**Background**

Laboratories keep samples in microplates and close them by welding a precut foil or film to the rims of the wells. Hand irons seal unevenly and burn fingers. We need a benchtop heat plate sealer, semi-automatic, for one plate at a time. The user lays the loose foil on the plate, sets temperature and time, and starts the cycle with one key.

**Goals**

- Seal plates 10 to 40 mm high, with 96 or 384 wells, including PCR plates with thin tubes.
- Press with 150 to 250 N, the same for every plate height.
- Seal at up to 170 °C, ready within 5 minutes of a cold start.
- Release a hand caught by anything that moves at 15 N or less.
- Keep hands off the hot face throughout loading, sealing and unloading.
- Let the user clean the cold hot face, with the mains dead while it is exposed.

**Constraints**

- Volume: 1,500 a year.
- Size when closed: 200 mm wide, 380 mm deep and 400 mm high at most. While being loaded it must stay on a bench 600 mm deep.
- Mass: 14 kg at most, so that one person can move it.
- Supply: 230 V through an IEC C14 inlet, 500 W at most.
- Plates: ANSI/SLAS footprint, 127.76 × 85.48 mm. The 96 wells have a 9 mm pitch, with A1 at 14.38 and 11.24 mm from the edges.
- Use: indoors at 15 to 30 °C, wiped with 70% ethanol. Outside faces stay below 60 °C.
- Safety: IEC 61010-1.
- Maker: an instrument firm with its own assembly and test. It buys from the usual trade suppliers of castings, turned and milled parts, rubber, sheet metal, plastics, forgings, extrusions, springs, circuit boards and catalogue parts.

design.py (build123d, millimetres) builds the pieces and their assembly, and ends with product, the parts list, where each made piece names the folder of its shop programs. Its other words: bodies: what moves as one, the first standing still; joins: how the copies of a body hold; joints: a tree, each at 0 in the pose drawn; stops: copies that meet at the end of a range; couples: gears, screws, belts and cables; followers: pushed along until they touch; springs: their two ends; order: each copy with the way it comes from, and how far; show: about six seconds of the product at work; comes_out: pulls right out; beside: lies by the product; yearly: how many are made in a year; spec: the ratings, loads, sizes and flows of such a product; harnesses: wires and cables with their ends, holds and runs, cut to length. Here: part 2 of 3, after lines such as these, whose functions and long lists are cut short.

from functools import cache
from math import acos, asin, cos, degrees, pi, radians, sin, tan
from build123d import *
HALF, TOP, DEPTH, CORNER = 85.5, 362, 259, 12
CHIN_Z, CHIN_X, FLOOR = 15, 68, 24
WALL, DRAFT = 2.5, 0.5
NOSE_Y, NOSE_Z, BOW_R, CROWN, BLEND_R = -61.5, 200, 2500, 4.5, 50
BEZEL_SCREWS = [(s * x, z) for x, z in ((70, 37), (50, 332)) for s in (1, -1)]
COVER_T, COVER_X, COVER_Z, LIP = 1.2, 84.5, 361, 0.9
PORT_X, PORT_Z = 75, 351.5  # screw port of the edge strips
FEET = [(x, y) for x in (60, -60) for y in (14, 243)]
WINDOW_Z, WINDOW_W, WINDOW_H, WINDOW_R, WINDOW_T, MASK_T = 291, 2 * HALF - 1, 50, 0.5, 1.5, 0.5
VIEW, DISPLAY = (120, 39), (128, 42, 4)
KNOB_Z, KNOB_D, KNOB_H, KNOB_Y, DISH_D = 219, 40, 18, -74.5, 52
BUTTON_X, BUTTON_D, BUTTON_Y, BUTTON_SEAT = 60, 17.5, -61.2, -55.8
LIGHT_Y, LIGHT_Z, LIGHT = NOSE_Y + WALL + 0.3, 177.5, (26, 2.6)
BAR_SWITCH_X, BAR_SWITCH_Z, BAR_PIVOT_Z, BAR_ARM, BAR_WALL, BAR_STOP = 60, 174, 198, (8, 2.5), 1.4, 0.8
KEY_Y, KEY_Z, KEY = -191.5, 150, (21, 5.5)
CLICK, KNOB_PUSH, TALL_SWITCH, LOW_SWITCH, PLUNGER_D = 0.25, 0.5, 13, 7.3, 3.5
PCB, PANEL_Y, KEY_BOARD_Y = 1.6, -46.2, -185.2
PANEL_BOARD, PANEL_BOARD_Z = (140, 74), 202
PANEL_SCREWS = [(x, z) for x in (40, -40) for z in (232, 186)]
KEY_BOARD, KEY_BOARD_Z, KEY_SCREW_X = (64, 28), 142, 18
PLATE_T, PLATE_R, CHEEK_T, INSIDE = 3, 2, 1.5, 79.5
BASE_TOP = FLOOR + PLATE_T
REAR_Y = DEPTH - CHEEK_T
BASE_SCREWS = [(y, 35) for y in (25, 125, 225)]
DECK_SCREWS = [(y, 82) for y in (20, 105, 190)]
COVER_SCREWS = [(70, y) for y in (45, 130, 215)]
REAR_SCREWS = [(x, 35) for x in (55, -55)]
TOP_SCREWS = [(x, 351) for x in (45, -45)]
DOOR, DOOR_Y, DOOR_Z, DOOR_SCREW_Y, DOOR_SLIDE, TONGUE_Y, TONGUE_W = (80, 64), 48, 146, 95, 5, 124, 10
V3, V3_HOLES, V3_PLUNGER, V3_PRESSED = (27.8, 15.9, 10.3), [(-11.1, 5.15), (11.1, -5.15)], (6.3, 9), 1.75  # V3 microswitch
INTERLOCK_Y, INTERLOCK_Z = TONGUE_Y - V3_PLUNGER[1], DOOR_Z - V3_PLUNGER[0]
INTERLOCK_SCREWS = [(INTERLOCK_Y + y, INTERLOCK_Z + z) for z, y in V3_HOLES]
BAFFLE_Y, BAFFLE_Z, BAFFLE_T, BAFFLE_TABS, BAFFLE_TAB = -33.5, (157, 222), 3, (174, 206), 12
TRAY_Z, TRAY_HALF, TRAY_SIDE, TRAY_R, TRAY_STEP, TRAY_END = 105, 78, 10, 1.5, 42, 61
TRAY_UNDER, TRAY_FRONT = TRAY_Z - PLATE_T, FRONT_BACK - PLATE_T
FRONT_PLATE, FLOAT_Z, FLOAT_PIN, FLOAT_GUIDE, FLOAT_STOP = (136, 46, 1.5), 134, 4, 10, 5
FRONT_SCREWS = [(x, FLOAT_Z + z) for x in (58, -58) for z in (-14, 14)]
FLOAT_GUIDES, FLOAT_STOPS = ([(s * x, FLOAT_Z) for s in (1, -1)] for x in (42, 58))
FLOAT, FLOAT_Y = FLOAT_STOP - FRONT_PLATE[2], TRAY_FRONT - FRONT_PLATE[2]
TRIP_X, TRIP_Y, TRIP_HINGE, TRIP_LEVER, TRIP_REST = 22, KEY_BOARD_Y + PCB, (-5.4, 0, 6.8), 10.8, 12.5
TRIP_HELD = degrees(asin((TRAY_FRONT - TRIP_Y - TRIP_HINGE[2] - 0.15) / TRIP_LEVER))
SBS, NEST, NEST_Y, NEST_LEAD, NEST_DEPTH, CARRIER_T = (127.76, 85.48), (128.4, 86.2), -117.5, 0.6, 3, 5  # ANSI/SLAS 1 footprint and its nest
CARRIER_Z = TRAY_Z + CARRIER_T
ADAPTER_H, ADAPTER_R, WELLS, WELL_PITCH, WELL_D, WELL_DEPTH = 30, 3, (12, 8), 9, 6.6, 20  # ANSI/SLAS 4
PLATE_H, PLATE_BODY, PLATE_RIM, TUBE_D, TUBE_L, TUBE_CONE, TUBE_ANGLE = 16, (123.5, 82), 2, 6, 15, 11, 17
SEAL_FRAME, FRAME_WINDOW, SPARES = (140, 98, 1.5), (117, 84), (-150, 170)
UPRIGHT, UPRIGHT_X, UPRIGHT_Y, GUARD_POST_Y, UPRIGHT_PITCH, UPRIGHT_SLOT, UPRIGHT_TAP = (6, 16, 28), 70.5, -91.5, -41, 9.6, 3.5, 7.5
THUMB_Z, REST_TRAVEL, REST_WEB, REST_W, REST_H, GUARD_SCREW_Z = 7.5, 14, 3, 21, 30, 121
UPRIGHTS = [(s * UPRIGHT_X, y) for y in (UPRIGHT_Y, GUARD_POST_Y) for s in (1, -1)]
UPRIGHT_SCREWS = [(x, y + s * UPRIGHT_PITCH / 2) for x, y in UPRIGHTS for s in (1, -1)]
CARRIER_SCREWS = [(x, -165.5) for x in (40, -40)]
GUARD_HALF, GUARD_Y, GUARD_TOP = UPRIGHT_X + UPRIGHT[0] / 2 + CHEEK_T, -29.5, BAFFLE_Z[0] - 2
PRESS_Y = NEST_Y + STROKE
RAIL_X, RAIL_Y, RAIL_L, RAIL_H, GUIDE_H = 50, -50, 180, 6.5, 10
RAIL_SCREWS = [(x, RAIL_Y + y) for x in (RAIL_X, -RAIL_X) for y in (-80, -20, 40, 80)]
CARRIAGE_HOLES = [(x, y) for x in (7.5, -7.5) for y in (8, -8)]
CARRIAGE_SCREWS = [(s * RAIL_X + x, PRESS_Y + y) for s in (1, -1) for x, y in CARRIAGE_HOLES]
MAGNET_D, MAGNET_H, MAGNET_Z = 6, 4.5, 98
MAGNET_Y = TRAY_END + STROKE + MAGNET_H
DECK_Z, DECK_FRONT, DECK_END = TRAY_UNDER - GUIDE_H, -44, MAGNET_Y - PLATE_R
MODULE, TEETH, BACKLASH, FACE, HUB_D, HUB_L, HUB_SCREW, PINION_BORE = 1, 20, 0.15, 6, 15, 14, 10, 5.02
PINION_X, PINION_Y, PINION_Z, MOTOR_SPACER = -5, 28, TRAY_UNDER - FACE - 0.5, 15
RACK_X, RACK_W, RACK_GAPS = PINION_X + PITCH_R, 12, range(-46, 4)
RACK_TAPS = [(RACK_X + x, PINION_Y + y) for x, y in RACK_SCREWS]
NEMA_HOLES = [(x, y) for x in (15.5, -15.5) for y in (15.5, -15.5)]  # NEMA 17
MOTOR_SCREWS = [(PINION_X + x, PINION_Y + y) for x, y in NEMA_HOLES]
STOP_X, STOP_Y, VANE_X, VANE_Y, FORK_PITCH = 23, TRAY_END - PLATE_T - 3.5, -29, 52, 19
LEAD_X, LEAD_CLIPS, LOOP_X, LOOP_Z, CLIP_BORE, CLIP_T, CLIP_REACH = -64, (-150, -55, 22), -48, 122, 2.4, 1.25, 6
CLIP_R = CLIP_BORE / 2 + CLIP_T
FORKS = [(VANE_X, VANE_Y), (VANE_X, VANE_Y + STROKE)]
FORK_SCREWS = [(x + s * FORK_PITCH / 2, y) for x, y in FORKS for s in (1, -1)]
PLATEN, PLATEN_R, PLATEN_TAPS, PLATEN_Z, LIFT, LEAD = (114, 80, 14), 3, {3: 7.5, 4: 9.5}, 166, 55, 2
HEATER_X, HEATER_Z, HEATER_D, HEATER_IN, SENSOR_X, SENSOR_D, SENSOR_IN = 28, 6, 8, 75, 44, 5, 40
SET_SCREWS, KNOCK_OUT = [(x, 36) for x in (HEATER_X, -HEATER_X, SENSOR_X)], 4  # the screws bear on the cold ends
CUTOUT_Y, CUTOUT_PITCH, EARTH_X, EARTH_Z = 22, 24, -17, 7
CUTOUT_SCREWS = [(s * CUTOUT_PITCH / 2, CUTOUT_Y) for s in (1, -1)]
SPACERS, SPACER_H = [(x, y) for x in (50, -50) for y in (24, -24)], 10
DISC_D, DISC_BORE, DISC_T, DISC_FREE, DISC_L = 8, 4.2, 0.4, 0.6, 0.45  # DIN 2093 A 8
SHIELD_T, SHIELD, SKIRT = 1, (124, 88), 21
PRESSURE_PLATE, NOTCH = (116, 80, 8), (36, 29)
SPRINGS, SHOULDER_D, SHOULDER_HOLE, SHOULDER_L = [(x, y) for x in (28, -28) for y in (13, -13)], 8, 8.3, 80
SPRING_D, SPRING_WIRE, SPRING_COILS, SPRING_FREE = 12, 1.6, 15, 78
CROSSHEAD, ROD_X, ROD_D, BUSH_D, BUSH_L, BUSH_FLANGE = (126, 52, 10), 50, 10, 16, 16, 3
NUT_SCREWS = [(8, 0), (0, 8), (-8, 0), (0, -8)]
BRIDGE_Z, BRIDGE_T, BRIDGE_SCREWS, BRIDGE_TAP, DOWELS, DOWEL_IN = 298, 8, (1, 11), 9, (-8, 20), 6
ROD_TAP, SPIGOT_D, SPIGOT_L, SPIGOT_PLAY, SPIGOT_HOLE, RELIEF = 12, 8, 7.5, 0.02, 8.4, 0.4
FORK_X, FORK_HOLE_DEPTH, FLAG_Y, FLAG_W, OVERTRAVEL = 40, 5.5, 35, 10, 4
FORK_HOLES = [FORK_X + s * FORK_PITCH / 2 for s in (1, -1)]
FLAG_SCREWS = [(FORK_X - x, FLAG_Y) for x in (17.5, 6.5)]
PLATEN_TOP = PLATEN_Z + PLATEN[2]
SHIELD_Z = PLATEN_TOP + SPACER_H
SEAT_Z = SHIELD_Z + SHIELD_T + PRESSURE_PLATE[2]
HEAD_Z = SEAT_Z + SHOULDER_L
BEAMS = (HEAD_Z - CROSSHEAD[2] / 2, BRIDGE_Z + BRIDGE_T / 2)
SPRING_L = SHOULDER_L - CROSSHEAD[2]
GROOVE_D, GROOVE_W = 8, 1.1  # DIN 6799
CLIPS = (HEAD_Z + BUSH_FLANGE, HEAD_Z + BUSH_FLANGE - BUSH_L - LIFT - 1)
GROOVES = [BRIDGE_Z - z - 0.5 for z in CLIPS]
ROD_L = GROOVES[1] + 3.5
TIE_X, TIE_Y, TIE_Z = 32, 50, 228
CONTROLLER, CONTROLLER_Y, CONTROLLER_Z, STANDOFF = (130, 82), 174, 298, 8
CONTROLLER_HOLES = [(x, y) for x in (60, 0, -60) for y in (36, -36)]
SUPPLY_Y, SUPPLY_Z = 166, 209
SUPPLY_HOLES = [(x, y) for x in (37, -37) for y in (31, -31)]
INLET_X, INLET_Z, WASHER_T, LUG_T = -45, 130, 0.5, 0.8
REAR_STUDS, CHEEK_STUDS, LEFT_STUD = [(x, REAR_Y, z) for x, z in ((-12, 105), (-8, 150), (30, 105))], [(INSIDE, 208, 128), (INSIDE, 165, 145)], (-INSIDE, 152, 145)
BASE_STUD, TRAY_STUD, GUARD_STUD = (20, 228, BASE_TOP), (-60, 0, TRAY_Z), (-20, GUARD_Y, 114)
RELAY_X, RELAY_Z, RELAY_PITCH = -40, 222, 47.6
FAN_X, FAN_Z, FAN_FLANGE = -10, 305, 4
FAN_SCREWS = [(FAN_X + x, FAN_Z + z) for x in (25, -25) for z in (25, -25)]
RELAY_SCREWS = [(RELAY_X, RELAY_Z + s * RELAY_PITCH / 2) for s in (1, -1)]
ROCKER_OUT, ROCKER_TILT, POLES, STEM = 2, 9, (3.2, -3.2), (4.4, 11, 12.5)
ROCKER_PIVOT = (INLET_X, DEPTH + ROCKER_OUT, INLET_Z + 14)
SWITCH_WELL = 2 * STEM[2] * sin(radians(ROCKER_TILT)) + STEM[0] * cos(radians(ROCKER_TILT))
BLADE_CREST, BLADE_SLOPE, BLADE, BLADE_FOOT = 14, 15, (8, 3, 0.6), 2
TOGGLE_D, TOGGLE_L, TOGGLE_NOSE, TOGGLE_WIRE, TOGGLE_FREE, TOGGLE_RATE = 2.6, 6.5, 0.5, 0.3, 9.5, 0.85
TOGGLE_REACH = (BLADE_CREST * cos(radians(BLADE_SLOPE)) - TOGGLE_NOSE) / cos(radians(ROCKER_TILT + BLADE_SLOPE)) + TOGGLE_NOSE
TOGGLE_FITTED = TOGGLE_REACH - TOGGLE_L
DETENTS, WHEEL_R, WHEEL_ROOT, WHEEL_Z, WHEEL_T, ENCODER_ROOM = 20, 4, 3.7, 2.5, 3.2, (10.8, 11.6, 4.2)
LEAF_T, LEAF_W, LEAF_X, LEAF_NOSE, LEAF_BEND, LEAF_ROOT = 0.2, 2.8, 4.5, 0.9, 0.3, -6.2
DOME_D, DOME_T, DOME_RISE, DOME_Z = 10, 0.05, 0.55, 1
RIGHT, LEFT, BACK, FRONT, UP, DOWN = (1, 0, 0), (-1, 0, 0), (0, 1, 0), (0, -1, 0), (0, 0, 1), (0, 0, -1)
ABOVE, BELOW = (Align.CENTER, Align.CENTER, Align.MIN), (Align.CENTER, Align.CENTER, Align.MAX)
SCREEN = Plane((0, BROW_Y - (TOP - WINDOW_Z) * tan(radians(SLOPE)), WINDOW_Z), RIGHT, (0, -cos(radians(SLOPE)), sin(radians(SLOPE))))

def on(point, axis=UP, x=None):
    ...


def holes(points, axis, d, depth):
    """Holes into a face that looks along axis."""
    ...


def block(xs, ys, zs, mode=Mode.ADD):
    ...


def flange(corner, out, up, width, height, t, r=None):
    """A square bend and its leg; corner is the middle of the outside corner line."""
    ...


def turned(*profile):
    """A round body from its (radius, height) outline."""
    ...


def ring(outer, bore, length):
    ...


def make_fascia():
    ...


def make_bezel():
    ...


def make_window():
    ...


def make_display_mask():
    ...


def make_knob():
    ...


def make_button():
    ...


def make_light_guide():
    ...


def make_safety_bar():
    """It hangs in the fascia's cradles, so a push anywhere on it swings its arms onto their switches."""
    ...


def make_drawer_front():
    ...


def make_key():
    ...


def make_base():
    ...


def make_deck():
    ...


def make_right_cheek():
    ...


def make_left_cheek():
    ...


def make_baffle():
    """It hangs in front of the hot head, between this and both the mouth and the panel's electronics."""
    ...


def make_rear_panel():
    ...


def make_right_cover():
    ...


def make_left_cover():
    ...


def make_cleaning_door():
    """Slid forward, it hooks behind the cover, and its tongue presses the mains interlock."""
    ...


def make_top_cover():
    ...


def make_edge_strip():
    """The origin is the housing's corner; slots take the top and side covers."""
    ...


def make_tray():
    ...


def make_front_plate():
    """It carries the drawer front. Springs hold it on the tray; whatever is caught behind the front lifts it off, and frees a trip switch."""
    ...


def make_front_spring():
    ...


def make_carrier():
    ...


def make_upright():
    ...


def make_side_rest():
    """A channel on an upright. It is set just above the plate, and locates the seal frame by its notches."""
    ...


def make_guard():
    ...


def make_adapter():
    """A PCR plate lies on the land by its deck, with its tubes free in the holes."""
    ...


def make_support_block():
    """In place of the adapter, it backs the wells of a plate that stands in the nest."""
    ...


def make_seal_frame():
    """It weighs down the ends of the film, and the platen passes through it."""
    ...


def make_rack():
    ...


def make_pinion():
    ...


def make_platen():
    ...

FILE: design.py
def make_heat_shield():
    t, (width, depth) = SHIELD_T, SHIELD
    with BuildPart() as shield:
        block((2 * t - width / 2, width / 2 - 2 * t), (2 * t - depth / 2, TIE_Y - 2 * t), (0, t))
        block((-NOTCH[0] / 2, NOTCH[0] / 2), (PLATEN[1] / 2 - NOTCH[1], TIE_Y), (0, t), Mode.SUBTRACT)
        add(flange((0, -depth / 2, t), FRONT, DOWN, width - 6 * t, SKIRT, t))
        for s in (1, -1):
            add(flange((s * width / 2, 0, t), (s, 0, 0), DOWN, depth - 6 * t, SKIRT, t))
            add(flange((s * TIE_X, TIE_Y, 0), BACK, UP, 20, TIE_Z + 8 - SHIELD_Z, t))  # carries the moving wires
            with Locations(*[(s * TIE_X + x, TIE_Y, TIE_Z - SHIELD_Z) for x in (4, -4)]):
                Box(2.5, 3 * t, 5, mode=Mode.SUBTRACT)
        holes([(x, y, t) for x, y in SPACERS], UP, 4.5, t)
        holes([(x, y, t) for x, y in SPRINGS], UP, 8, t)
        holes([(x, y, t) for x, y in SET_SCREWS], UP, 4.5, t)
    return shield.part


def make_pressure_plate():
    width, depth, t = PRESSURE_PLATE
    with BuildPart() as plate:
        with BuildSketch() as blank:
            Rectangle(width, depth)
            with Locations((0, depth / 2)):
                Rectangle(NOTCH[0], 2 * NOTCH[1], mode=Mode.SUBTRACT)
            fillet(blank.vertices(), 3)
        extrude(amount=t)
        holes([(x, y, t) for x, y in SPACERS], UP, 4.5, t)
        holes([(x, y, t) for x, y in SPRINGS], UP, 6, t)
        holes([(x, y, t) for x, y in FLAG_SCREWS], UP, 3, t)
        holes([(x, y, t) for x, y in SET_SCREWS], UP, 2.5, t)  # for the key that frees heaters and probe
    return plate.part


def make_flag():
    """Its tip shows the raised head; the foot of its window shows the springs' overtravel."""
    t, beam = SHIELD_T, BEAMS[0] - SEAT_Z
    x = FORK_X + t / 2
    with BuildPart() as flag:
        block((FLAG_SCREWS[0][0] - 4, x - 2 * t), (FLAG_Y - FLAG_W / 2, FLAG_Y + FLAG_W / 2), (0, t))
        add(flange((x, FLAG_Y, 0), RIGHT, UP, FLAG_W, BEAMS[1] + 2 - SEAT_Z, t))
        block((x - t, x), (FLAG_Y - 3.5, FLAG_Y + 0.5), (beam - OVERTRAVEL, beam + 4), Mode.SUBTRACT)
        holes([(x, y, t) for x, y in FLAG_SCREWS + SET_SCREWS[:1]], UP, 3.4, t)
    return flag.part


def make_crosshead():
    width, depth, t = CROSSHEAD
    with BuildPart() as head:
        with BuildSketch():
            RectangleRounded(width, depth, 5)
        extrude(amount=-t)
        holes([(s * ROD_X, 0, 0) for s in (1, -1)], UP, BUSH_D, t)
        holes([(0, 0, 0)], UP, 10.4, t)
        holes([(x, y, 0) for x, y in NUT_SCREWS], UP, 3, t)
        holes([(x, y, 0) for x, y in SPRINGS], UP, SHOULDER_HOLE, t)
        holes([(x, depth / 2, -t / 2) for x in FORK_HOLES], BACK, 3, FORK_HOLE_DEPTH)
    return head.part


def make_bridge():
    t, depth = BRIDGE_T, CROSSHEAD[1]
    with BuildPart() as bridge:
        with BuildSketch():
            RectangleRounded(2 * INSIDE, depth, 2)
        extrude(amount=t)
        holes([(0, 0, t)], UP, 22.4, t)
        holes([(x, y, t) for x, y in NEMA_HOLES], UP, 3.4, t)
        holes([(ROD_X, 0, t)], UP, SPIGOT_D, t)
        holes([(-ROD_X, 0, t)], UP, SPIGOT_HOLE, t)  # the left rod takes its place from its bush
        holes([(x, depth / 2, t / 2) for x in FORK_HOLES], BACK, 3, FORK_HOLE_DEPTH)
        for s in (1, -1):
            holes([(s * INSIDE, y, t / 2) for y in BRIDGE_SCREWS + DOWELS], (s, 0, 0), 3, BRIDGE_TAP)
    return bridge.part


def make_guide_rod():
    with BuildPart() as rod:
        Cylinder(ROD_D / 2, ROD_L, align=BELOW)
        chamfer(rod.edges().sort_by(Axis.Z)[0], 0.5)
        with Locations(*[(0, 0, -z - GROOVE_W / 2) for z in GROOVES]):
            add(ring(ROD_D, GROOVE_D, GROOVE_W), mode=Mode.SUBTRACT)
        Cylinder((SPIGOT_D - SPIGOT_PLAY) / 2, SPIGOT_L, align=ABOVE)
        chamfer(rod.edges().sort_by(Axis.Z)[-1], 0.5)
        add(ring(ROD_D, SPIGOT_D - RELIEF, GROOVE_W), mode=Mode.SUBTRACT)
        holes([(0, 0, SPIGOT_L)], UP, 5, ROD_TAP)
    return rod.part


def make_spring():
    return ring(SPRING_D, SPRING_D - 2 * SPRING_WIRE, SPRING_L)


# Circuit boards


def board(size, spots):
    with BuildPart() as laminate:
        with BuildSketch():
            Rectangle(*size)
            with Locations(*spots):
                Circle(1.6, mode=Mode.SUBTRACT)
        extrude(amount=PCB)
    return laminate.part


PANEL_HOLES = [(x, z - PANEL_BOARD_Z) for x, z in PANEL_SCREWS]
KEY_HOLES = [(KEY_SCREW_X, 0), (-KEY_SCREW_X, 0)]


def make_controller():
    return board(CONTROLLER, CONTROLLER_HOLES)


def make_panel_board():
    with BuildPart() as panel:
        add(board(PANEL_BOARD, PANEL_HOLES))
        holes([(0, KNOB_Z - PANEL_BOARD_Z + s * 5.6, PCB) for s in (1, -1)], UP, 2.6, PCB)  # the encoder's lugs
    return panel.part


def make_key_board():
    return board(KEY_BOARD, KEY_HOLES)


# Bought parts


def screw(d, length, head, height, crown=None):
    with BuildPart() as body:
        add(turned((0, -length), (d / 2, -length), (d / 2, 0), (head / 2, 0), (head / 2, height * (0.3 if crown else 0.9)), ((crown or head - 0.2 * height) / 2, height), (0, height)))
        with BuildSketch(Plane.XY.offset(height)):
            RegularPolygon(d / 3, 6, major_radius=False)
        extrude(amount=-0.6 * height, mode=Mode.SUBTRACT)
    return body.part


def cap_screw(d, length):
    return screw(d, length, {3: 5.5, 4: 7, 5: 8.5}[d], d)


def button_screw(d, length):
    return screw(d, length, 1.9 * d, 0.55 * d, 1.05 * d)


def pan_screw(d, length):
    return screw(d, length, {2.9: 5.5, 3: 5.6, 4: 8, 4.2: 8}[d], 0.8 * d, 1.25 * d)


def sunk_screw(length):
    return turned((0, -length), (1.5, -length), (1.5, -1.86), (3.36, 0), (1.1, 0), (1.1, -1.2), (0, -1.2))


def set_screw(length):
    return turned((0, -length), (1.1, -length), (1.5, 0.4 - length), (1.5, 0), (0.8, 0), (0.8, -1.5), (0, -1.5))


def make_lock_nut():
    with BuildPart() as nut:
        with BuildSketch():
            RegularPolygon(3.5, 6, major_radius=False)
            Circle(2, mode=Mode.SUBTRACT)
        extrude(amount=3.2)
        add(ring(6.6, 4, 5))
    return nut.part


def make_clinch_nut():
    return turned((1.5, -0.9), (2.1, -0.9), (2.1, 0), (3.15, 0), (3.15, 1.5), (1.5, 1.5))


def make_disc_spring():
    """Unloaded. Under a platen screw, it keeps the stack tight and lets the hot platen grow."""
    return turned((DISC_D / 2, 0), (DISC_D / 2, DISC_T), (DISC_BORE / 2, DISC_FREE), (DISC_BORE / 2, DISC_FREE - DISC_T))


def make_thumb_screw():
    with BuildPart() as thumb:
        add(turned((0, -9), (1.5, -9), (1.5, 0), (3, 0), (3, 1.5), (5.5, 1.5), (5.5, 3.6), (5.1, 4), (0, 4)))
        with PolarLocations(5.6, 24):
            Cylinder(0.35, 6, align=ABOVE, mode=Mode.SUBTRACT)
    return thumb.part


def shoulder_screw(d, length):
    head, height, stud, reach = {4: (7, 3, 3, 4), 8: (13, 5.5, 6, 11)}[d]
    with BuildPart() as bolt:
        add(Pos(0, 0, length) * screw(d - 0.02, length, head, height))
        Cylinder(stud / 2, reach, align=BELOW)
    return bolt.part


def make_magnet():
    return turned((0, -7), (1.5, -7), (1.5, 0), (MAGNET_D / 2, 0), (MAGNET_D / 2, MAGNET_H), (0, MAGNET_H))


def make_lead_clip():
    """The origin is under its screw."""
    with BuildPart() as clip:
        block((-3, CLIP_REACH), (-3, 3), (0, 2 * CLIP_T))
        with Locations(on((CLIP_REACH, 0, CLIP_R), BACK)):
            Cylinder(CLIP_R, 6)
            Cylinder(CLIP_BORE / 2, 6, mode=Mode.SUBTRACT)
        holes([(0, 0, 0)], DOWN, 3.2, 2 * CLIP_T)
    return clip.part


def make_clip():
    with BuildPart() as clip:
        add(ring(16, 8, 1))
        block((-3.4, 3.4), (0, 9), (0, 1), Mode.SUBTRACT)
    return clip.part


def make_foot():
    return turned((2.15, 0), (12, 0), (11.5, 1 - FLOOR), (10.5, -FLOOR), (5, -FLOOR), (5, -6), (2.15, -6))


def make_bush():
    return turned((5.02, BUSH_FLANGE), (11, BUSH_FLANGE), (11, 0), (BUSH_D / 2, 0), (BUSH_D / 2, BUSH_FLANGE - BUSH_L), (5.02, BUSH_FLANGE - BUSH_L))


def rail_bar(length, play):
    with BuildPart() as bar:
        Box(9 + 2 * play, length, RAIL_H + play, align=ABOVE)
        with Locations((4.5 + play, 0, 4.1), (-4.5 - play, 0, 4.1)):
            Box(1.6, length, 1.6 - 2 * play, mode=Mode.SUBTRACT)
    return bar.part


def make_rail():
    with BuildPart() as rail:
        add(rail_bar(RAIL_L, 0))
        with Locations((0, 0, RAIL_H)):
            with GridLocations(1, 20, 1, 9):
                CounterBoreHole(1.75, 3, 3.5)
    return rail.part


def make_carriage():
    with BuildPart() as carriage:
        block((-10, 10), (-19.95, 19.95), (2, GUIDE_H))
        add(rail_bar(40, 0.05), mode=Mode.SUBTRACT)
        holes([(x, y, GUIDE_H) for x, y in CARRIAGE_HOLES], UP, 3, 3)
    return carriage.part


def stepper(length, shaft):
    with BuildPart() as motor:
        Box(42.3, 42.3, length, align=BELOW)
        chamfer(motor.edges().filter_by(Axis.Z), 4.5)
        Cylinder(11, 2, align=ABOVE)
        holes([(0, 0, 2)], UP, shaft + 0.1, 9)
        holes([(x, y, 0) for x, y in NEMA_HOLES], UP, 3, 4.5)
        block((-8, 8), (-21.15, -15), (3 - length, 8 - length), Mode.SUBTRACT)  # lead socket
    return motor.part


def make_motor_shaft():
    with BuildPart() as shaft:
        add(turned((0, -6.9), (2.5, -6.9), (2.5, 24), (0, 24)))
        block((-3, 3), (2, 3), (9, 24), Mode.SUBTRACT)
    return shaft.part


def make_lead_screw():
    return turned((0, -6.9), (4, -6.9), (4, 99.2), (3.2, 100), (0, 100))


def make_lead_nut():
    with BuildPart() as nut:
        add(turned((4, -1.5), (5.1, -1.5), (5.1, 0), (11, 0), (11, 3.5), (5.1, 3.5), (5.1, 13.5), (4, 13.5)))
        holes([(x, y, 3.5) for x, y in NUT_SCREWS], UP, 3.5, 3.5)
    return nut.part


def make_fork(socket=0):
    with BuildPart() as fork:
        Box(25, 6.4, 2.5, align=ABOVE)
        with Locations((4.4, 0), (-4.4, 0)):
            Box(3.8, 6.4, 9, align=ABOVE)
        holes([(s * FORK_PITCH / 2, 0, 2.5) for s in (1, -1)], UP, 3.2, 2.5)
        if socket:
            Box(7.5, 4.5, socket, align=BELOW)
    return fork.part


def probe(d, length):
    return turned((0, 0), (d / 2, 0), (d / 2, length), (0, length))


def make_cutout():
    with BuildPart() as cutout:
        add(turned((0, 0), (8.1, 0), (8.1, 2.3), (7.5, 2.3), (7.5, 13), (1.5, 13), (1.5, 18), (0, 18)))  # the reset button is on top
        with BuildSketch():
            SlotOverall(CUTOUT_PITCH + 8, 8)
        extrude(amount=0.9)
        holes([(s * CUTOUT_PITCH / 2, 0, 0.9) for s in (1, -1)], UP, 3.4, 0.9)
        with Locations((6, 0, 12), (-6, 0, 12)):
            Box(0.8, 6.3, 10, align=ABOVE)
    return cutout.part


def make_supply():  # drawn without its clear terminal cover
    with BuildPart() as supply:
        block((-49.5, 32.5), (-41, 41), (0, 30))
        block((32.5, 49.5), (-41, 41), (0, 3))
        block((32.5, 47.5), (-38.75, 10.25), (0, 17))
        with Locations(*[(40, 9.5 * k - 38, 0) for k in range(6)]):
            Box(15, 1.5, 25, align=ABOVE)
        with Locations((-8.5, 0, 30)):
            with GridLocations(9, 9, 7, 7):
                Cylinder(2.5, 2, mode=Mode.SUBTRACT)
        holes([(x, y, 0) for x, y in SUPPLY_HOLES], DOWN, 3, 2.5)
    return supply.part


def make_relay():  # drawn without its clear terminal cover; its base lies on paste and a bare patch of the panel
    with BuildPart() as relay:
        Box(60, 45, 23, align=ABOVE)
        for s in (1, -1):
            block((s * 18, s * 30), (-6, 6), (3, 23), Mode.SUBTRACT)
            holes([(s * RELAY_PITCH / 2, 0, 3)], UP, 4.5, 3)
    return relay.part


def make_inlet():
    with BuildPart() as inlet:
        Box(31, 51.5, 3, align=ABOVE)
        Box(27.1, 47.1, 24, align=BELOW)
        with BuildSketch(Plane.XY.offset(3)):  # IEC 60320 C14
            with Locations((0, -13.5)):
                Polygon((-12.3, -8.3), (12.3, -8.3), (12.3, 3.3), (7.3, 8.3), (-7.3, 8.3), (-12.3, 3.3), align=None)
        extrude(amount=-16.5, mode=Mode.SUBTRACT)
        with Locations((-7, -15.5, -14), (7, -15.5, -14), (0, -11.5, -14)):
            Box(2, 4, 15.5, align=ABOVE)
        with Locations((-7, 14, -24), (7, 14, -24), (0, -11.5, -24)):
            Box(0.8, 4.8, 8, align=BELOW)
        block((-9.6, 9.6), (7.5, 20.5), (-6, 3), Mode.SUBTRACT)
        block((-SWITCH_WELL / 2, SWITCH_WELL / 2), (7.5, 20.5), (ROCKER_OUT - BLADE_CREST - BLADE_FOOT, -6), Mode.SUBTRACT)  # its walls stop the rocker's stem
        block((-12, 12), (-3.7, 4.3), (3, 3.5))  # fuse drawer
        with BuildSketch(Plane.XZ):  # catches
            Polygon((-14.5, -CHEEK_T - 0.1), (-13, -8.5), (13, -8.5), (14.5, -CHEEK_T - 0.1), align=None)
            Rectangle(26, 20, mode=Mode.SUBTRACT)
        extrude(amount=4, both=True)
    return inlet.part


def make_rocker():
    with BuildPart() as rocker:
        with BuildSketch(Plane.XZ):
            Polygon((-8.8, 3.2), (-8.2, -3), (8.2, -3), (8.8, 3.2), (0, 1.8), align=None)
        extrude(amount=6.4, both=True)
        Box(*STEM, align=BELOW)  # holds a spring and a plunger for each pole
        holes([(0, y, -STEM[2]) for y in POLES], DOWN, TOGGLE_D + 0.1, STEM[2])
    return rocker.part


def make_rocker_spring():
    return ring(TOGGLE_D, TOGGLE_D - 2 * TOGGLE_WIRE, TOGGLE_FITTED)


def make_rocker_plunger():
    """The origin is the tip of its nose."""
    with BuildPart() as pin:
        add(turned((0, TOGGLE_NOSE), (TOGGLE_NOSE, TOGGLE_NOSE), (TOGGLE_D / 2, 2), (TOGGLE_D / 2, TOGGLE_L), (0, TOGGLE_L)))
        with Locations((0, 0, TOGGLE_NOSE)):
            Sphere(TOGGLE_NOSE)
    return pin.part


def make_contact_blade():
    """The origin is its crest, over which the plunger snaps."""
    length, width, t = BLADE
    half = [(x, -z - x * tan(radians(BLADE_SLOPE))) for x, z in ((length / 2, 0), (length / 2, t), (t, t))] + [(t, -BLADE_FOOT)]
    with BuildPart() as blade:
        with BuildSketch(Plane.XZ):
            Polygon((0, 0), *[(-x, z) for x, z in half], *half[::-1], align=None)
        extrude(amount=width / 2, both=True)
    return blade.part


def make_fan():
    with BuildPart() as fan:
        with BuildSketch():
            RectangleRounded(60, 60, 4)
            with GridLocations(50, 50, 2, 2):
                Circle(2.15, mode=Mode.SUBTRACT)
        extrude(amount=25)
        add(Pos(0, 0, FAN_FLANGE) * ring(90, 59.8, 25 - 2 * FAN_FLANGE), mode=Mode.SUBTRACT)
        Cylinder(28.5, 25, align=ABOVE, mode=Mode.SUBTRACT)
        with PolarLocations(0, 3):
            Box(29, 3, 3, align=(Align.MIN, Align.CENTER, Align.MIN))
        Cylinder(15, 3, align=ABOVE)
        Cylinder(2, 15, align=ABOVE)
    return fan.part


def make_fan_rotor():
    with BuildPart() as rotor:
        add(turned((2.05, 3.2), (15.5, 3.2), (15.5, 23), (0, 23), (0, 15.1), (2.05, 15.1)))
        with PolarLocations(20.5, 7):
            with Locations(Location((0, 0, 13), (50, 0, 0))):
                Box(13, 15, 1)
    return rotor.part


def make_switch():
    with BuildPart() as body:
        Box(6, 6, 3.5, align=ABOVE)
        holes([(0, 0, 3.5)], UP, PLUNGER_D + 0.1, 2 + CLICK)
    return body.part


def plunger(height):
    return Pos(0, 0, 1.5) * probe(PLUNGER_D, height - 1.5)


def make_trip_switch():
    with BuildPart() as case:
        Box(12.8, 5.8, 6.5, align=ABOVE)
        holes([(-1.5, 0, 6.5)], UP, 2.5, 2.8)
        with Locations(on(TRIP_HINGE, BACK)):
            Cylinder(0.65, 3.4, mode=Mode.SUBTRACT)
    return case.part


def make_trip_lever():
    """With its plunger, as the tray holds it pressed."""
    with BuildPart() as lever:
        Cylinder(0.6, 3.2, rotation=(90, 0, 0))
        Box(TRIP_LEVER, 3.2, 0.3, align=(Align.MIN, Align.CENTER, Align.CENTER))
        with Locations((3.8, 0)):
            Cylinder(0.8, 2, align=BELOW)
    return Pos(TRIP_HINGE) * Rot(Y=-TRIP_HELD) * lever.part


def make_interlock():
    with BuildPart() as case:
        with BuildSketch():
            RectangleRounded(*V3[:2], 1)
            with Locations(*V3_HOLES):
                Circle(1.55, mode=Mode.SUBTRACT)
        extrude(amount=V3[2] / 2, both=True)
        holes([(V3_PLUNGER[0], V3[1] / 2, 0)], BACK, 3.3, 5.5)
        with Locations((V3[0] / 2 + 4, 0)):
            with GridLocations(1, 8, 1, 2):
                Box(8, 0.5, 4.8)
    return case.part


def make_interlock_plunger():
    return on((*V3_PLUNGER, 0), FRONT) * probe(3.2, 6)


def make_encoder():
    with BuildPart() as body:
        Box(12, 13.2, 6.5, align=ABOVE)
        Cylinder(3.5, 13.5, align=ABOVE)
        holes([(0, 0, 13.5)], UP, 5.1, 10)
        with Locations((0, 0, WHEEL_Z + WHEEL_T)):  # room for the detent wheel, a seat for the dome, slots for the leaves
            Box(*ENCODER_ROOM, align=BELOW, mode=Mode.SUBTRACT)
        holes([(0, 0, WHEEL_Z)], UP, DOME_D + 0.2, WHEEL_Z - DOME_Z)
        with PolarLocations(0, 2):
            add(make_detent_leaf(), mode=Mode.SUBTRACT)
    return body.part


def make_encoder_shaft():
    tip = DOME_Z + KNOB_PUSH + DOME_T
    with BuildPart() as shaft:
        add(turned((0, tip), (1, tip), (1, WHEEL_Z), (2.5, WHEEL_Z), (2.5, 14.1), (3, 14.1), (3, 26.5), (0, 26.5)))
        block((-3, 3), (1.5, 3), (16.5, 26.5), Mode.SUBTRACT)
        with BuildSketch(Plane.XY.offset(WHEEL_Z)):  # detent wheel
            Polygon(*[(r * cos(pi * k / DETENTS), r * sin(pi * k / DETENTS)) for k, r in enumerate((WHEEL_ROOT, WHEEL_R) * DETENTS)], align=None)
        extrude(amount=WHEEL_T)
    return shaft.part


def make_detent_leaf():
    """Unloaded. Its bent foot is fast in the encoder's wall, and its nose presses into the wheel's notches."""
    with BuildPart() as leaf:
        with BuildSketch(Plane.XY.offset(WHEEL_Z)):
            with BuildLine():
                FilletPolyline((0, LEAF_ROOT), (LEAF_X, LEAF_ROOT), (LEAF_X, -LEAF_NOSE), (LEAF_X - LEAF_NOSE, 0), (LEAF_X, LEAF_NOSE), radius=LEAF_BEND)
            trace(line_width=LEAF_T)
        extrude(amount=LEAF_W, dir=UP)
    return leaf.part


def make_encoder_dome():
    """Unloaded. The shaft's tip snaps it flat onto the push contact, and it lifts the shaft again."""
    radius = (DOME_D ** 2 / 4 + DOME_RISE ** 2) / (2 * DOME_RISE)
    with BuildPart() as dome:
        with BuildSketch(Plane.XZ):
            for r, mode in ((radius + DOME_T, Mode.ADD), (radius, Mode.SUBTRACT)):
                with Locations((0, DOME_RISE - radius)):
                    Circle(r, mode=mode)
            Rectangle(DOME_D / 2, 1, align=Align.MIN, mode=Mode.INTERSECT)
        revolve(axis=Axis.Z)
    return dome.part


def make_display():
    with BuildPart() as display:
        Box(*DISPLAY, align=ABOVE)
    return display.part


def make_microplate():
    """The origin is the underside of its deck."""
    base, end, r = PLATE_RIM - PLATE_H, PLATE_RIM - TUBE_L, TUBE_D / 2
    tip = r - TUBE_CONE * tan(radians(TUBE_ANGLE / 2))
    with BuildPart() as plate:
        for wall, mode in ((0, Mode.ADD), (1, Mode.SUBTRACT)):
            for (length, width), top in ((SBS, base + 2.4), (PLATE_BODY, 1)):
                with BuildSketch(Plane.XY.offset(base)):
                    RectangleRounded(length - 2 * wall, width - 2 * wall, 3 - wall)
                extrude(amount=top - wall - base, mode=mode)
        with GridLocations(WELL_PITCH, WELL_PITCH, *WELLS):
            add(turned((0, end), (tip, end), (r, end + TUBE_CONE), (r + 0.2, PLATE_RIM), (0, PLATE_RIM)))
            add(turned((0, end + 0.4), (tip - 0.3, end + 0.4), (r - 0.35, end + TUBE_CONE), (r - 0.3, PLATE_RIM), (0, PLATE_RIM)), mode=Mode.SUBTRACT)
    return plate.part


def head(x, y, z):
    return x, PRESS_Y + y, z


SIDES = (1, -1)
MOTOR_Z = DECK_Z - PLATE_T - MOTOR_SPACER
CONTROLLER_X = INSIDE + CHEEK_T - STANDOFF
FORK_Y = CROSSHEAD[1] / 2
BAR_SWITCHES = [(s * BAR_SWITCH_X, PANEL_Y, BAR_SWITCH_Z) for s in SIDES]
BUTTON_SWITCHES = [(s * BUTTON_X, PANEL_Y, KNOB_Z) for s in SIDES]
KEY_SWITCH = (0, KEY_BOARD_Y, KEY_Z)
SUPPLY_X, FORK_SOCKET = INSIDE - WASHER_T, 7
EARTHED = [("Rear panel", REAR_STUDS, FRONT, CHEEK_T), ("Right cheek", CHEEK_STUDS, LEFT, CHEEK_T), ("Left cheek", [LEFT_STUD], RIGHT, CHEEK_T),
           ("Base", [BASE_STUD], UP, PLATE_T), ("Tray", [TRAY_STUD], UP, PLATE_T), ("Guard", [GUARD_STUD], BACK, CHEEK_T)]
STUDS = [(Vector(at), Vector(way), t, sheet) for sheet, spots, way, t in EARTHED for at in spots]
INTERLOCK_X = [V3[2] / 2 - INSIDE + k * (V3[2] + WASHER_T) for k in (0, 1)]  # a switch for each pole
INTERLOCKS = [on((x, INTERLOCK_Y, INTERLOCK_Z), LEFT, UP) for x in INTERLOCK_X]
MAINS_SWITCH = on(ROCKER_PIVOT, BACK, LEFT)
ROCKER = MAINS_SWITCH * Rot(Y=-ROCKER_TILT)
TOGGLE_SEATS = [[(ROCKER * Pos(0, y, z)).position for z in (0, -TOGGLE_FITTED)] for y in POLES]

if __name__ == "__main__":
    m3x6, nut, clinch, washer3, washer4 = button_screw(3, 6), make_lock_nut(), make_clinch_nut(), ring(6, 3.2, WASHER_T), ring(8, 4.3, WASHER_T)
    strip, upright, rest, rail, carriage, switch = make_edge_strip(), make_upright(), make_side_rest(), make_rail(), make_carriage(), make_switch()
    assembly = Compound(children=[
        Location() * make_base(),  # Base-1
        *[Pos(x, y, FLOOR) * make_foot() for x, y in FEET],  # Foot
        *[on((x, y, FLOOR - 6), DOWN) * pan_screw(4, 16) for x, y in FEET],  # Foot screw
        *[Pos(x, y, BASE_TOP) * nut for x, y in FEET],  # Foot nut
        Location() * make_deck(),  # Deck-1
        Location() * make_right_cheek(),  # Right cheek-1
        Location() * make_left_cheek(),  # Left cheek-1
        on((0, BAFFLE_Y + BAFFLE_T / 2, 0), FRONT) * make_baffle(),  # Baffle-1
        *[at * make_interlock() for at in INTERLOCKS],  # Door switch
        *[at * make_interlock_plunger() for at in INTERLOCKS],  # Door switch plunger
        *[on((-INSIDE - CHEEK_T, y, z), LEFT) * clinch for y, z in INTERLOCK_SCREWS],  # Door switch nut
        *[on((x + V3[2] / 2, y, z), RIGHT) * ring(7, 3.2, WASHER_T) for x in INTERLOCK_X for y, z in INTERLOCK_SCREWS],  # Door switch washer
        *[on((INTERLOCK_X[1] + V3[2] / 2 + WASHER_T, y, z), RIGHT) * pan_screw(3, 25) for y, z in INTERLOCK_SCREWS],  # Door switch screw
        *[on((s * (INSIDE + CHEEK_T), y, z), (s, 0, 0)) * m3x6 for s in SIDES for y, z in BASE_SCREWS + DECK_SCREWS],  # Cheek screw
        Pos(PINION_X, PINION_Y, MOTOR_Z) * Rot(Z=180) * stepper(34, 5),  # Drawer motor-1
        Pos(PINION_X, PINION_Y, MOTOR_Z) * make_motor_shaft(),  # Drawer motor shaft-1
        *[Pos(x, y, MOTOR_Z) * ring(6, 3.2, MOTOR_SPACER) for x, y in MOTOR_SCREWS],  # Motor spacer
        *[Pos(x, y, DECK_Z) * button_screw(3, 22) for x, y in MOTOR_SCREWS],  # Drawer motor screw
        Pos(PINION_X, PINION_Y, PINION_Z) * make_pinion(),  # Pinion-1
        on((PINION_X, PINION_Y + 7, PINION_Z - HUB_SCREW), BACK) * set_screw(5),  # Set screw-1
        *[Pos(x, y, DECK_Z) * make_fork(FORK_SOCKET) for x, y in FORKS],  # Drawer sensor
        *[Pos(x, y, DECK_Z + 2.5) * m3x6 for x, y in FORK_SCREWS],  # Sensor screw
        Pos(STOP_X, STOP_Y, DECK_Z) * cap_screw(4, 10),  # Stop screw-1
        on((STOP_X, MAGNET_Y, MAGNET_Z), FRONT) * make_magnet(),  # Catch magnet-1
        on((STOP_X, STOP_Y, DECK_Z - PLATE_T), DOWN) * nut,  # Stop nut-1
        *[on((s * RAIL_X, PRESS_Y, TRAY_UNDER), DOWN) * carriage for s in SIDES],  # Carriage
        *[on((x, y, DECK_Z - PLATE_T), DOWN) * washer3 for x, y in CARRIAGE_SCREWS],  # Carriage washer
        *[on((x, y, DECK_Z - PLATE_T - WASHER_T), DOWN) * m3x6 for x, y in CARRIAGE_SCREWS],  # Carriage screw
        Location() * make_tray(),  # Tray-1
        *[on((s * RAIL_X, RAIL_Y, TRAY_UNDER), DOWN) * rail for s in SIDES],  # Rail
        *[on((x, y, TRAY_UNDER - 3), DOWN) * cap_screw(3, 6) for x, y in RAIL_SCREWS],  # Rail screw
        Pos(RACK_X, PINION_Y, TRAY_UNDER - FACE) * make_rack(),  # Rack-1
        *[on((x, y, TRAY_UNDER - FACE), DOWN) * sunk_screw(10) for x, y in RACK_TAPS],  # Rack screw
        Pos(0, NEST_Y, TRAY_Z) * make_carrier(),  # Carrier-1
        *[on((x, y, TRAY_UNDER), DOWN) * m3x6 for x, y in CARRIER_SCREWS],  # Carrier screw
        *[Pos(x, y, CARRIER_Z) * upright for x, y in UPRIGHTS],  # Upright
        *[on((x, y, TRAY_UNDER), DOWN) * button_screw(3, 12) for x, y in UPRIGHT_SCREWS],  # Upright screw
        *[on((s * (UPRIGHT_X - UPRIGHT[0] / 2), UPRIGHT_Y, CARRIER_Z), UP, (s, 0, 0)) * rest for s in SIDES],  # Side rest
        *[on((s * (UPRIGHT_X + UPRIGHT[0] / 2), UPRIGHT_Y, CARRIER_Z + THUMB_Z), (s, 0, 0)) * make_thumb_screw() for s in SIDES],  # Thumb screw
        Location() * make_guard(),  # Guard-1
        *[on((s * GUARD_HALF, GUARD_POST_Y, GUARD_SCREW_Z), (s, 0, 0)) * clinch for s in SIDES],  # Guard nut
        *[on((s * (UPRIGHT_X - UPRIGHT[0] / 2), GUARD_POST_Y, GUARD_SCREW_Z), (-s, 0, 0)) * ring(9, 3.2, 0.8) for s in SIDES],  # Guard washer
        *[on((s * (UPRIGHT_X - UPRIGHT[0] / 2 - 0.8), GUARD_POST_Y, GUARD_SCREW_Z), (-s, 0, 0)) * pan_screw(3, 10) for s in SIDES],  # Guard screw
        *[on((LEAD_X - CLIP_REACH, y, TRAY_UNDER), DOWN) * make_lead_clip() for y in LEAD_CLIPS],  # Lead clip
        *[on((LEAD_X - CLIP_REACH, y, TRAY_UNDER - 2 * CLIP_T), DOWN) * button_screw(3, 5) for y in LEAD_CLIPS],  # Clip screw
        on((0, TRAY_FRONT, 0), FRONT) * make_front_plate(),  # Front plate-1
        *[on((x, FLOAT_Y, z), FRONT) * make_front_spring() for x, z in FLOAT_GUIDES],  # Front spring
        *[on((x, TRAY_FRONT, z), FRONT) * shoulder_screw(FLOAT_PIN, FLOAT_GUIDE) for x, z in FLOAT_GUIDES],  # Front guide screw
        *[on((x, TRAY_FRONT, z), FRONT) * shoulder_screw(FLOAT_PIN, FLOAT_STOP) for x, z in FLOAT_STOPS],  # Front stop screw
        Location() * make_drawer_front(),  # Drawer front-1
        *[on((x, TRAY_FRONT, z), BACK) * pan_screw(2.9, 9.5) for x, z in FRONT_SCREWS],  # Front screw

        on((0, KEY_BOARD_Y + PCB, KEY_BOARD_Z), FRONT) * make_key_board(),  # Key board-1
        *[on((x, KEY_BOARD_Y + PCB, KEY_BOARD_Z), BACK) * pan_screw(2.9, 6.5) for x, _ in KEY_HOLES],  # Key board screw
        *[on((s * TRIP_X, TRIP_Y, FLOAT_Z), BACK, (s, 0, 0)) * make_trip_switch() for s in SIDES],  # Trip switch
        *[on((s * TRIP_X, TRIP_Y, FLOAT_Z), BACK, (s, 0, 0)) * make_trip_lever() for s in SIDES],  # Trip lever
        on((0, KEY_Y, KEY_Z), FRONT) * make_key(),  # Drawer key-1
        *[on(p, FRONT) * switch for p in BAR_SWITCHES + [KEY_SWITCH]],  # Low switch
        *[on(p, FRONT) * plunger(LOW_SWITCH) for p in BAR_SWITCHES + [KEY_SWITCH]],  # Low plunger
        Pos(0, NEST_Y, TRAY_Z) * make_adapter(),  # Adapter-1
        Pos(0, NEST_Y, TRAY_Z + ADAPTER_H) * make_microplate(),  # Microplate-1
        Pos(SPARES) * Rot(Z=90) * make_seal_frame(),  # Seal frame-1
        Pos(SPARES) * Rot(Z=90) * make_support_block(),  # Support block-1
        on(head(0, 0, PLATEN_Z)) * make_platen(),  # Platen-1
        *[on(head(s * HEATER_X, PLATEN[1] / 2 - HEATER_IN, PLATEN_Z + HEATER_Z), BACK) * probe(HEATER_D - 0.04, 80) for s in SIDES],  # Heater
        on(head(SENSOR_X, PLATEN[1] / 2 - SENSOR_IN, PLATEN_Z + HEATER_Z), BACK) * probe(SENSOR_D, 45),  # Temperature sensor-1
        *[on(head(x, y, PLATEN_Z + HEATER_Z + (SENSOR_D if x == SENSOR_X else HEATER_D - 0.04) / 2 + 5)) * set_screw(5) for x, y in SET_SCREWS],  # Set screw
        on(head(0, CUTOUT_Y, PLATEN_TOP)) * make_cutout(),  # Thermal cut-out-1
        *[on(head(x, y, PLATEN_TOP + 0.9)) * m3x6 for x, y in CUTOUT_SCREWS],  # Cut-out screw
        on(head(EARTH_X, PLATEN[1] / 2, PLATEN_Z + EARTH_Z), BACK) * washer4,  # Platen washer-1
        on(head(EARTH_X, PLATEN[1] / 2 + WASHER_T + LUG_T, PLATEN_Z + EARTH_Z), BACK) * pan_screw(4, 8),  # Earth screw-1
        *[on(head(x, y, PLATEN_TOP)) * ring(8, 4.5, SPACER_H) for x, y in SPACERS],  # Ceramic spacer
        on(head(0, 0, SHIELD_Z)) * make_heat_shield(),  # Heat shield-1
        on(head(0, 0, SHIELD_Z + SHIELD_T)) * make_pressure_plate(),  # Pressure plate-1
        *[on(head(x, y, SEAT_Z)) * washer4 for x, y in SPACERS],  # Seat washer
        *[on(head(x, y, SEAT_Z + WASHER_T)) * make_disc_spring() for x, y in SPACERS],  # Disc spring
        *[on(head(x, y, SEAT_Z + WASHER_T + DISC_L)) * cap_screw(4, 25) for x, y in SPACERS],  # Platen screw
        on(head(0, 0, SEAT_Z)) * make_flag(),  # Flag-1
        *[on(head(x, y, SEAT_Z + SHIELD_T)) * m3x6 for x, y in FLAG_SCREWS],  # Flag screw
        *[on(head(x, y, SEAT_Z)) * make_spring() for x, y in SPRINGS],  # Spring
        *[on(head(x, y, SEAT_Z)) * shoulder_screw(SHOULDER_D, SHOULDER_L) for x, y in SPRINGS],  # Shoulder screw
        on(head(0, 0, HEAD_Z)) * make_crosshead(),  # Crosshead-1
        *[on(head(s * ROD_X, 0, HEAD_Z)) * make_bush() for s in SIDES],  # Bush
        on(head(0, 0, HEAD_Z)) * make_lead_nut(),  # Lead nut-1
        *[on(head(x, y, HEAD_Z + 3.5)) * cap_screw(3, 10) for x, y in NUT_SCREWS],  # Nut screw
        *[on(head(FORK_X, FORK_Y, z), BACK) * make_fork() for z in BEAMS],  # Press sensor
        *[on(head(x, FORK_Y + 2.5, z), BACK) * m3x6 for z in BEAMS for x in FORK_HOLES][1:],  # Sensor screw
        on(head(FORK_HOLES[0], FORK_Y + 2.5, BEAMS[0]), BACK) * make_lead_clip(),  # Lead clip-4
        on(head(FORK_HOLES[0], FORK_Y + 2.5 + 2 * CLIP_T, BEAMS[0]), BACK) * button_screw(3, 8),  # Sensor clip screw-1
        on(head(0, 0, BRIDGE_Z)) * make_bridge(),  # Bridge-1
        *[on(head(s * (INSIDE + CHEEK_T), y, BRIDGE_Z + BRIDGE_T / 2), (s, 0, 0)) * button_screw(3, 8) for s in SIDES for y in BRIDGE_SCREWS],  # Bridge screw
        *[on(head(s * (INSIDE - DOWEL_IN), y, BRIDGE_Z + BRIDGE_T / 2), (s, 0, 0)) * probe(3, 8) for s in SIDES for y in DOWELS],  # Bridge dowel
        *[on(head(s * ROD_X, 0, BRIDGE_Z)) * make_guide_rod() for s in SIDES],  # Guide rod
        *[on(head(s * ROD_X, 0, BRIDGE_Z + BRIDGE_T)) * ring(15, 5.3, 1.2) for s in SIDES],  # Rod washer
        *[on(head(s * ROD_X, 0, BRIDGE_Z + BRIDGE_T + 1.2)) * cap_screw(5, 10) for s in SIDES],  # Rod screw
        *[on(head(s * ROD_X, 0, z)) * make_clip() for z in CLIPS for s in SIDES],  # Rod clip
        on(head(0, 0, BRIDGE_Z + BRIDGE_T), DOWN) * stepper(48, 8),  # Press motor-1
        on(head(0, 0, BRIDGE_Z + BRIDGE_T), DOWN) * make_lead_screw(),  # Lead screw-1
        *[on(head(x, y, BRIDGE_Z), DOWN) * cap_screw(3, 12) for x, y in NEMA_HOLES],  # Press motor screw
        *[on((INSIDE + CHEEK_T, CONTROLLER_Y + y, CONTROLLER_Z + z), LEFT) * ring(4.2, 3, STANDOFF) for y, z in CONTROLLER_HOLES],  # Standoff
        on((CONTROLLER_X, CONTROLLER_Y, CONTROLLER_Z), LEFT, FRONT) * make_controller(),  # Controller-1
        *[on((CONTROLLER_X - PCB, CONTROLLER_Y + y, CONTROLLER_Z + z), LEFT) * m3x6 for y, z in CONTROLLER_HOLES],  # Controller screw
        *[on((INSIDE, SUPPLY_Y + y, SUPPLY_Z + z), LEFT) * washer3 for y, z in SUPPLY_HOLES],  # Supply washer
        on((SUPPLY_X, SUPPLY_Y, SUPPLY_Z), LEFT) * make_supply(),  # Power supply-1
        *[on((INSIDE + CHEEK_T, SUPPLY_Y + y, SUPPLY_Z + z), RIGHT) * button_screw(3, 4) for y, z in SUPPLY_HOLES],  # Supply screw
        Location() * make_rear_panel(),  # Rear panel-1
        *[on((x, DEPTH, z), BACK) * m3x6 for x, z in REAR_SCREWS],  # Rear screw
        on((INLET_X, DEPTH, INLET_Z), BACK, LEFT) * make_inlet(),  # Mains inlet-1
        ROCKER * make_rocker(),  # Mains rocker-1
        *[ROCKER * Pos(0, y, -TOGGLE_FITTED) * make_rocker_spring() for y in POLES],  # Rocker spring
        *[ROCKER * Pos(0, y, -TOGGLE_REACH) * make_rocker_plunger() for y in POLES],  # Rocker plunger
        *[MAINS_SWITCH * Pos(0, y, -BLADE_CREST) * make_contact_blade() for y in POLES],  # Contact blade
        *[on(at - way * t, tuple(way)) * probe(4, 12) for at, way, t, _ in STUDS],  # Earth stud
        *[on(at, tuple(way)) * washer4 for at, way, *_ in STUDS],  # Earth washer
        *[on(at + way * (WASHER_T + LUG_T), tuple(way)) * nut for at, way, *_ in STUDS],  # Earth nut
        on((RELAY_X, REAR_Y, RELAY_Z), FRONT, UP) * make_relay(),  # Heater relay-1
        *[on((x, REAR_Y - 3, z), FRONT) * nut for x, z in RELAY_SCREWS],  # Relay nut
        *[on((x, DEPTH, z), BACK) * button_screw(4, 12) for x, z in RELAY_SCREWS],  # Relay screw
        on((FAN_X, REAR_Y, FAN_Z), FRONT) * make_fan(),  # Fan-1
        on((FAN_X, REAR_Y, FAN_Z), FRONT) * make_fan_rotor(),  # Fan rotor-1
        *[on((x, DEPTH, z), BACK) * clinch for x, z in FAN_SCREWS],  # Fan nut
        *[on((x, REAR_Y - FAN_FLANGE, z), FRONT) * button_screw(3, 8) for x, z in FAN_SCREWS],  # Fan screw
        Location() * make_bezel(),  # Bezel-1
        Location() * make_fascia(),  # Fascia-1
        *[on((x, PLATE_T if z < DECK_Z else CHEEK_T, z), BACK) * pan_screw(4.2, 16) for x, z in BEZEL_SCREWS],  # Bezel screw
        SCREEN.offset(-WINDOW_T - MASK_T - DISPLAY[2]).location * make_display(),  # Display-1
        SCREEN.offset(-WINDOW_T - MASK_T).location * make_display_mask(),  # Display mask-1
        SCREEN.offset(-WINDOW_T).location * make_window(),  # Window-1
        on((0, NOSE_Y + WALL + 0.3, LIGHT_Z), FRONT) * make_light_guide(),  # Status light-1
        on((0, PANEL_Y + PCB, PANEL_BOARD_Z), FRONT) * make_panel_board(),  # Panel board-1
        *[on((x, PANEL_Y + PCB, z), BACK) * pan_screw(2.9, 9.5) for x, z in PANEL_SCREWS],  # Panel screw
        *[on(p, FRONT) * switch for p in BUTTON_SWITCHES],  # Tall switch
        *[on(p, FRONT) * plunger(TALL_SWITCH) for p in BUTTON_SWITCHES],  # Tall plunger
        *[on((s * BUTTON_X, BUTTON_Y, KNOB_Z), FRONT) * make_button() for s in SIDES],  # Button
        Location() * make_safety_bar(),  # Safety bar-1
        on((0, PANEL_Y, KNOB_Z), FRONT) * make_encoder(),  # Encoder-1
        on((0, PANEL_Y, KNOB_Z), FRONT) * make_encoder_shaft(),  # Encoder shaft-1
        *[on((0, PANEL_Y, KNOB_Z), FRONT, (s, 0, 0)) * make_detent_leaf() for s in SIDES],  # Detent leaf
        on((0, PANEL_Y - DOME_Z, KNOB_Z), FRONT) * make_encoder_dome(),  # Encoder dome-1
        on((0, KNOB_Y, KNOB_Z), FRONT) * make_knob(),  # Knob-1
        *[on((s * HALF, REAR_Y / 2, TOP), (0, -s, 0), (s, 0, 0)) * strip for s in SIDES],  # Edge strip
        *[on((s * PORT_X, y, PORT_Z), way) * pan_screw(2.9, 9.5) for y, way in ((-WALL, FRONT), (DEPTH, BACK)) for s in SIDES],  # Strip screw
        Location() * make_top_cover(),  # Top cover-1
        *[on((x, REAR_Y, z), FRONT) * clinch for x, z in TOP_SCREWS],  # Top nut
        *[on((x, DEPTH + COVER_T, z), BACK) * washer3 for x, z in TOP_SCREWS],  # Top washer
        *[on((x, DEPTH + COVER_T + WASHER_T, z), BACK) * m3x6 for x, z in TOP_SCREWS],  # Top screw
        Location() * make_right_cover(),  # Right cover-1
        Location() * make_left_cover(),  # Left cover-1
        *[on((s * x, y, FLOOR - COVER_T), DOWN) * washer3 for s in SIDES for x, y in COVER_SCREWS],  # Cover washer
        *[on((s * x, y, FLOOR - COVER_T - WASHER_T), DOWN) * m3x6 for s in SIDES for x, y in COVER_SCREWS],  # Cover screw
        on((COVER_T - COVER_X, DOOR_SCREW_Y, DOOR_Z), RIGHT) * clinch,  # Door nut-1
        on((-COVER_X, DOOR_Y, DOOR_Z), LEFT) * make_cleaning_door(),  # Cleaning door-1
        on((-COVER_X - COVER_T, DOOR_SCREW_Y, DOOR_Z), LEFT) * washer3,  # Door washer-1
        on((-COVER_X - COVER_T - WASHER_T, DOOR_SCREW_Y, DOOR_Z), LEFT) * pan_screw(3, 5),  # Door screw-1
    ])


def copies(name, *numbers):
    """Name-1 to Name-n, or from the first number to the second."""
    return [f"{name}-{k}" for k in range(numbers[0] if numbers[1:] else 1, numbers[-1] + 1)]


def made(name, material, finish, **more):
    return {name: {"folder": name.lower().replace(" ", "_"), "material": material, "finish": finish, **more}}


def unit(name, material, finish, grams, *threads, **more):
    return {"bought": name, "material": material, "finish": finish, "grams": grams, "threads": list(threads), **more}


def thread(male, d, pitch, at, length):
    return {"male": male, "d": d, "pitch": pitch, "from": at, "to": (*at[:2], at[2] + length)}


def put(names, way=UP, travel=30, **more):
    return {"put": [names] if isinstance(names, str) else names, "from": way, "travel": travel, **more}


def group(name, first, *steps):
    return {"group": name, "steps": [{"put": [first] if isinstance(first, str) else first}, *steps]}


def slide(name, on_body, at, axis, travel, **more):
    return {"name": name, "type": "slide", "on": on_body, "moves": name, "at": at, "axis": axis, "range": [0, travel], **more}


def hinge(name, at, axis, **more):
    return {"name": name, "type": "hinge", "on": "frame", "moves": name, "at": at, "axis": axis, **more}


def key_press(joint, grip, at, *switches):
    force = 2.6 * len(switches)
    return {"act": "key press", "joint": joint, "from": 0, "to": CLICK, "grip": grip, "at": at, "hold": "Base-1", "by": ["bought switch dome"], "curve": [[0, 0.4 * force], [0.12, force], [0.2, 0.5 * force], [CLICK, force]], "source": USUAL}
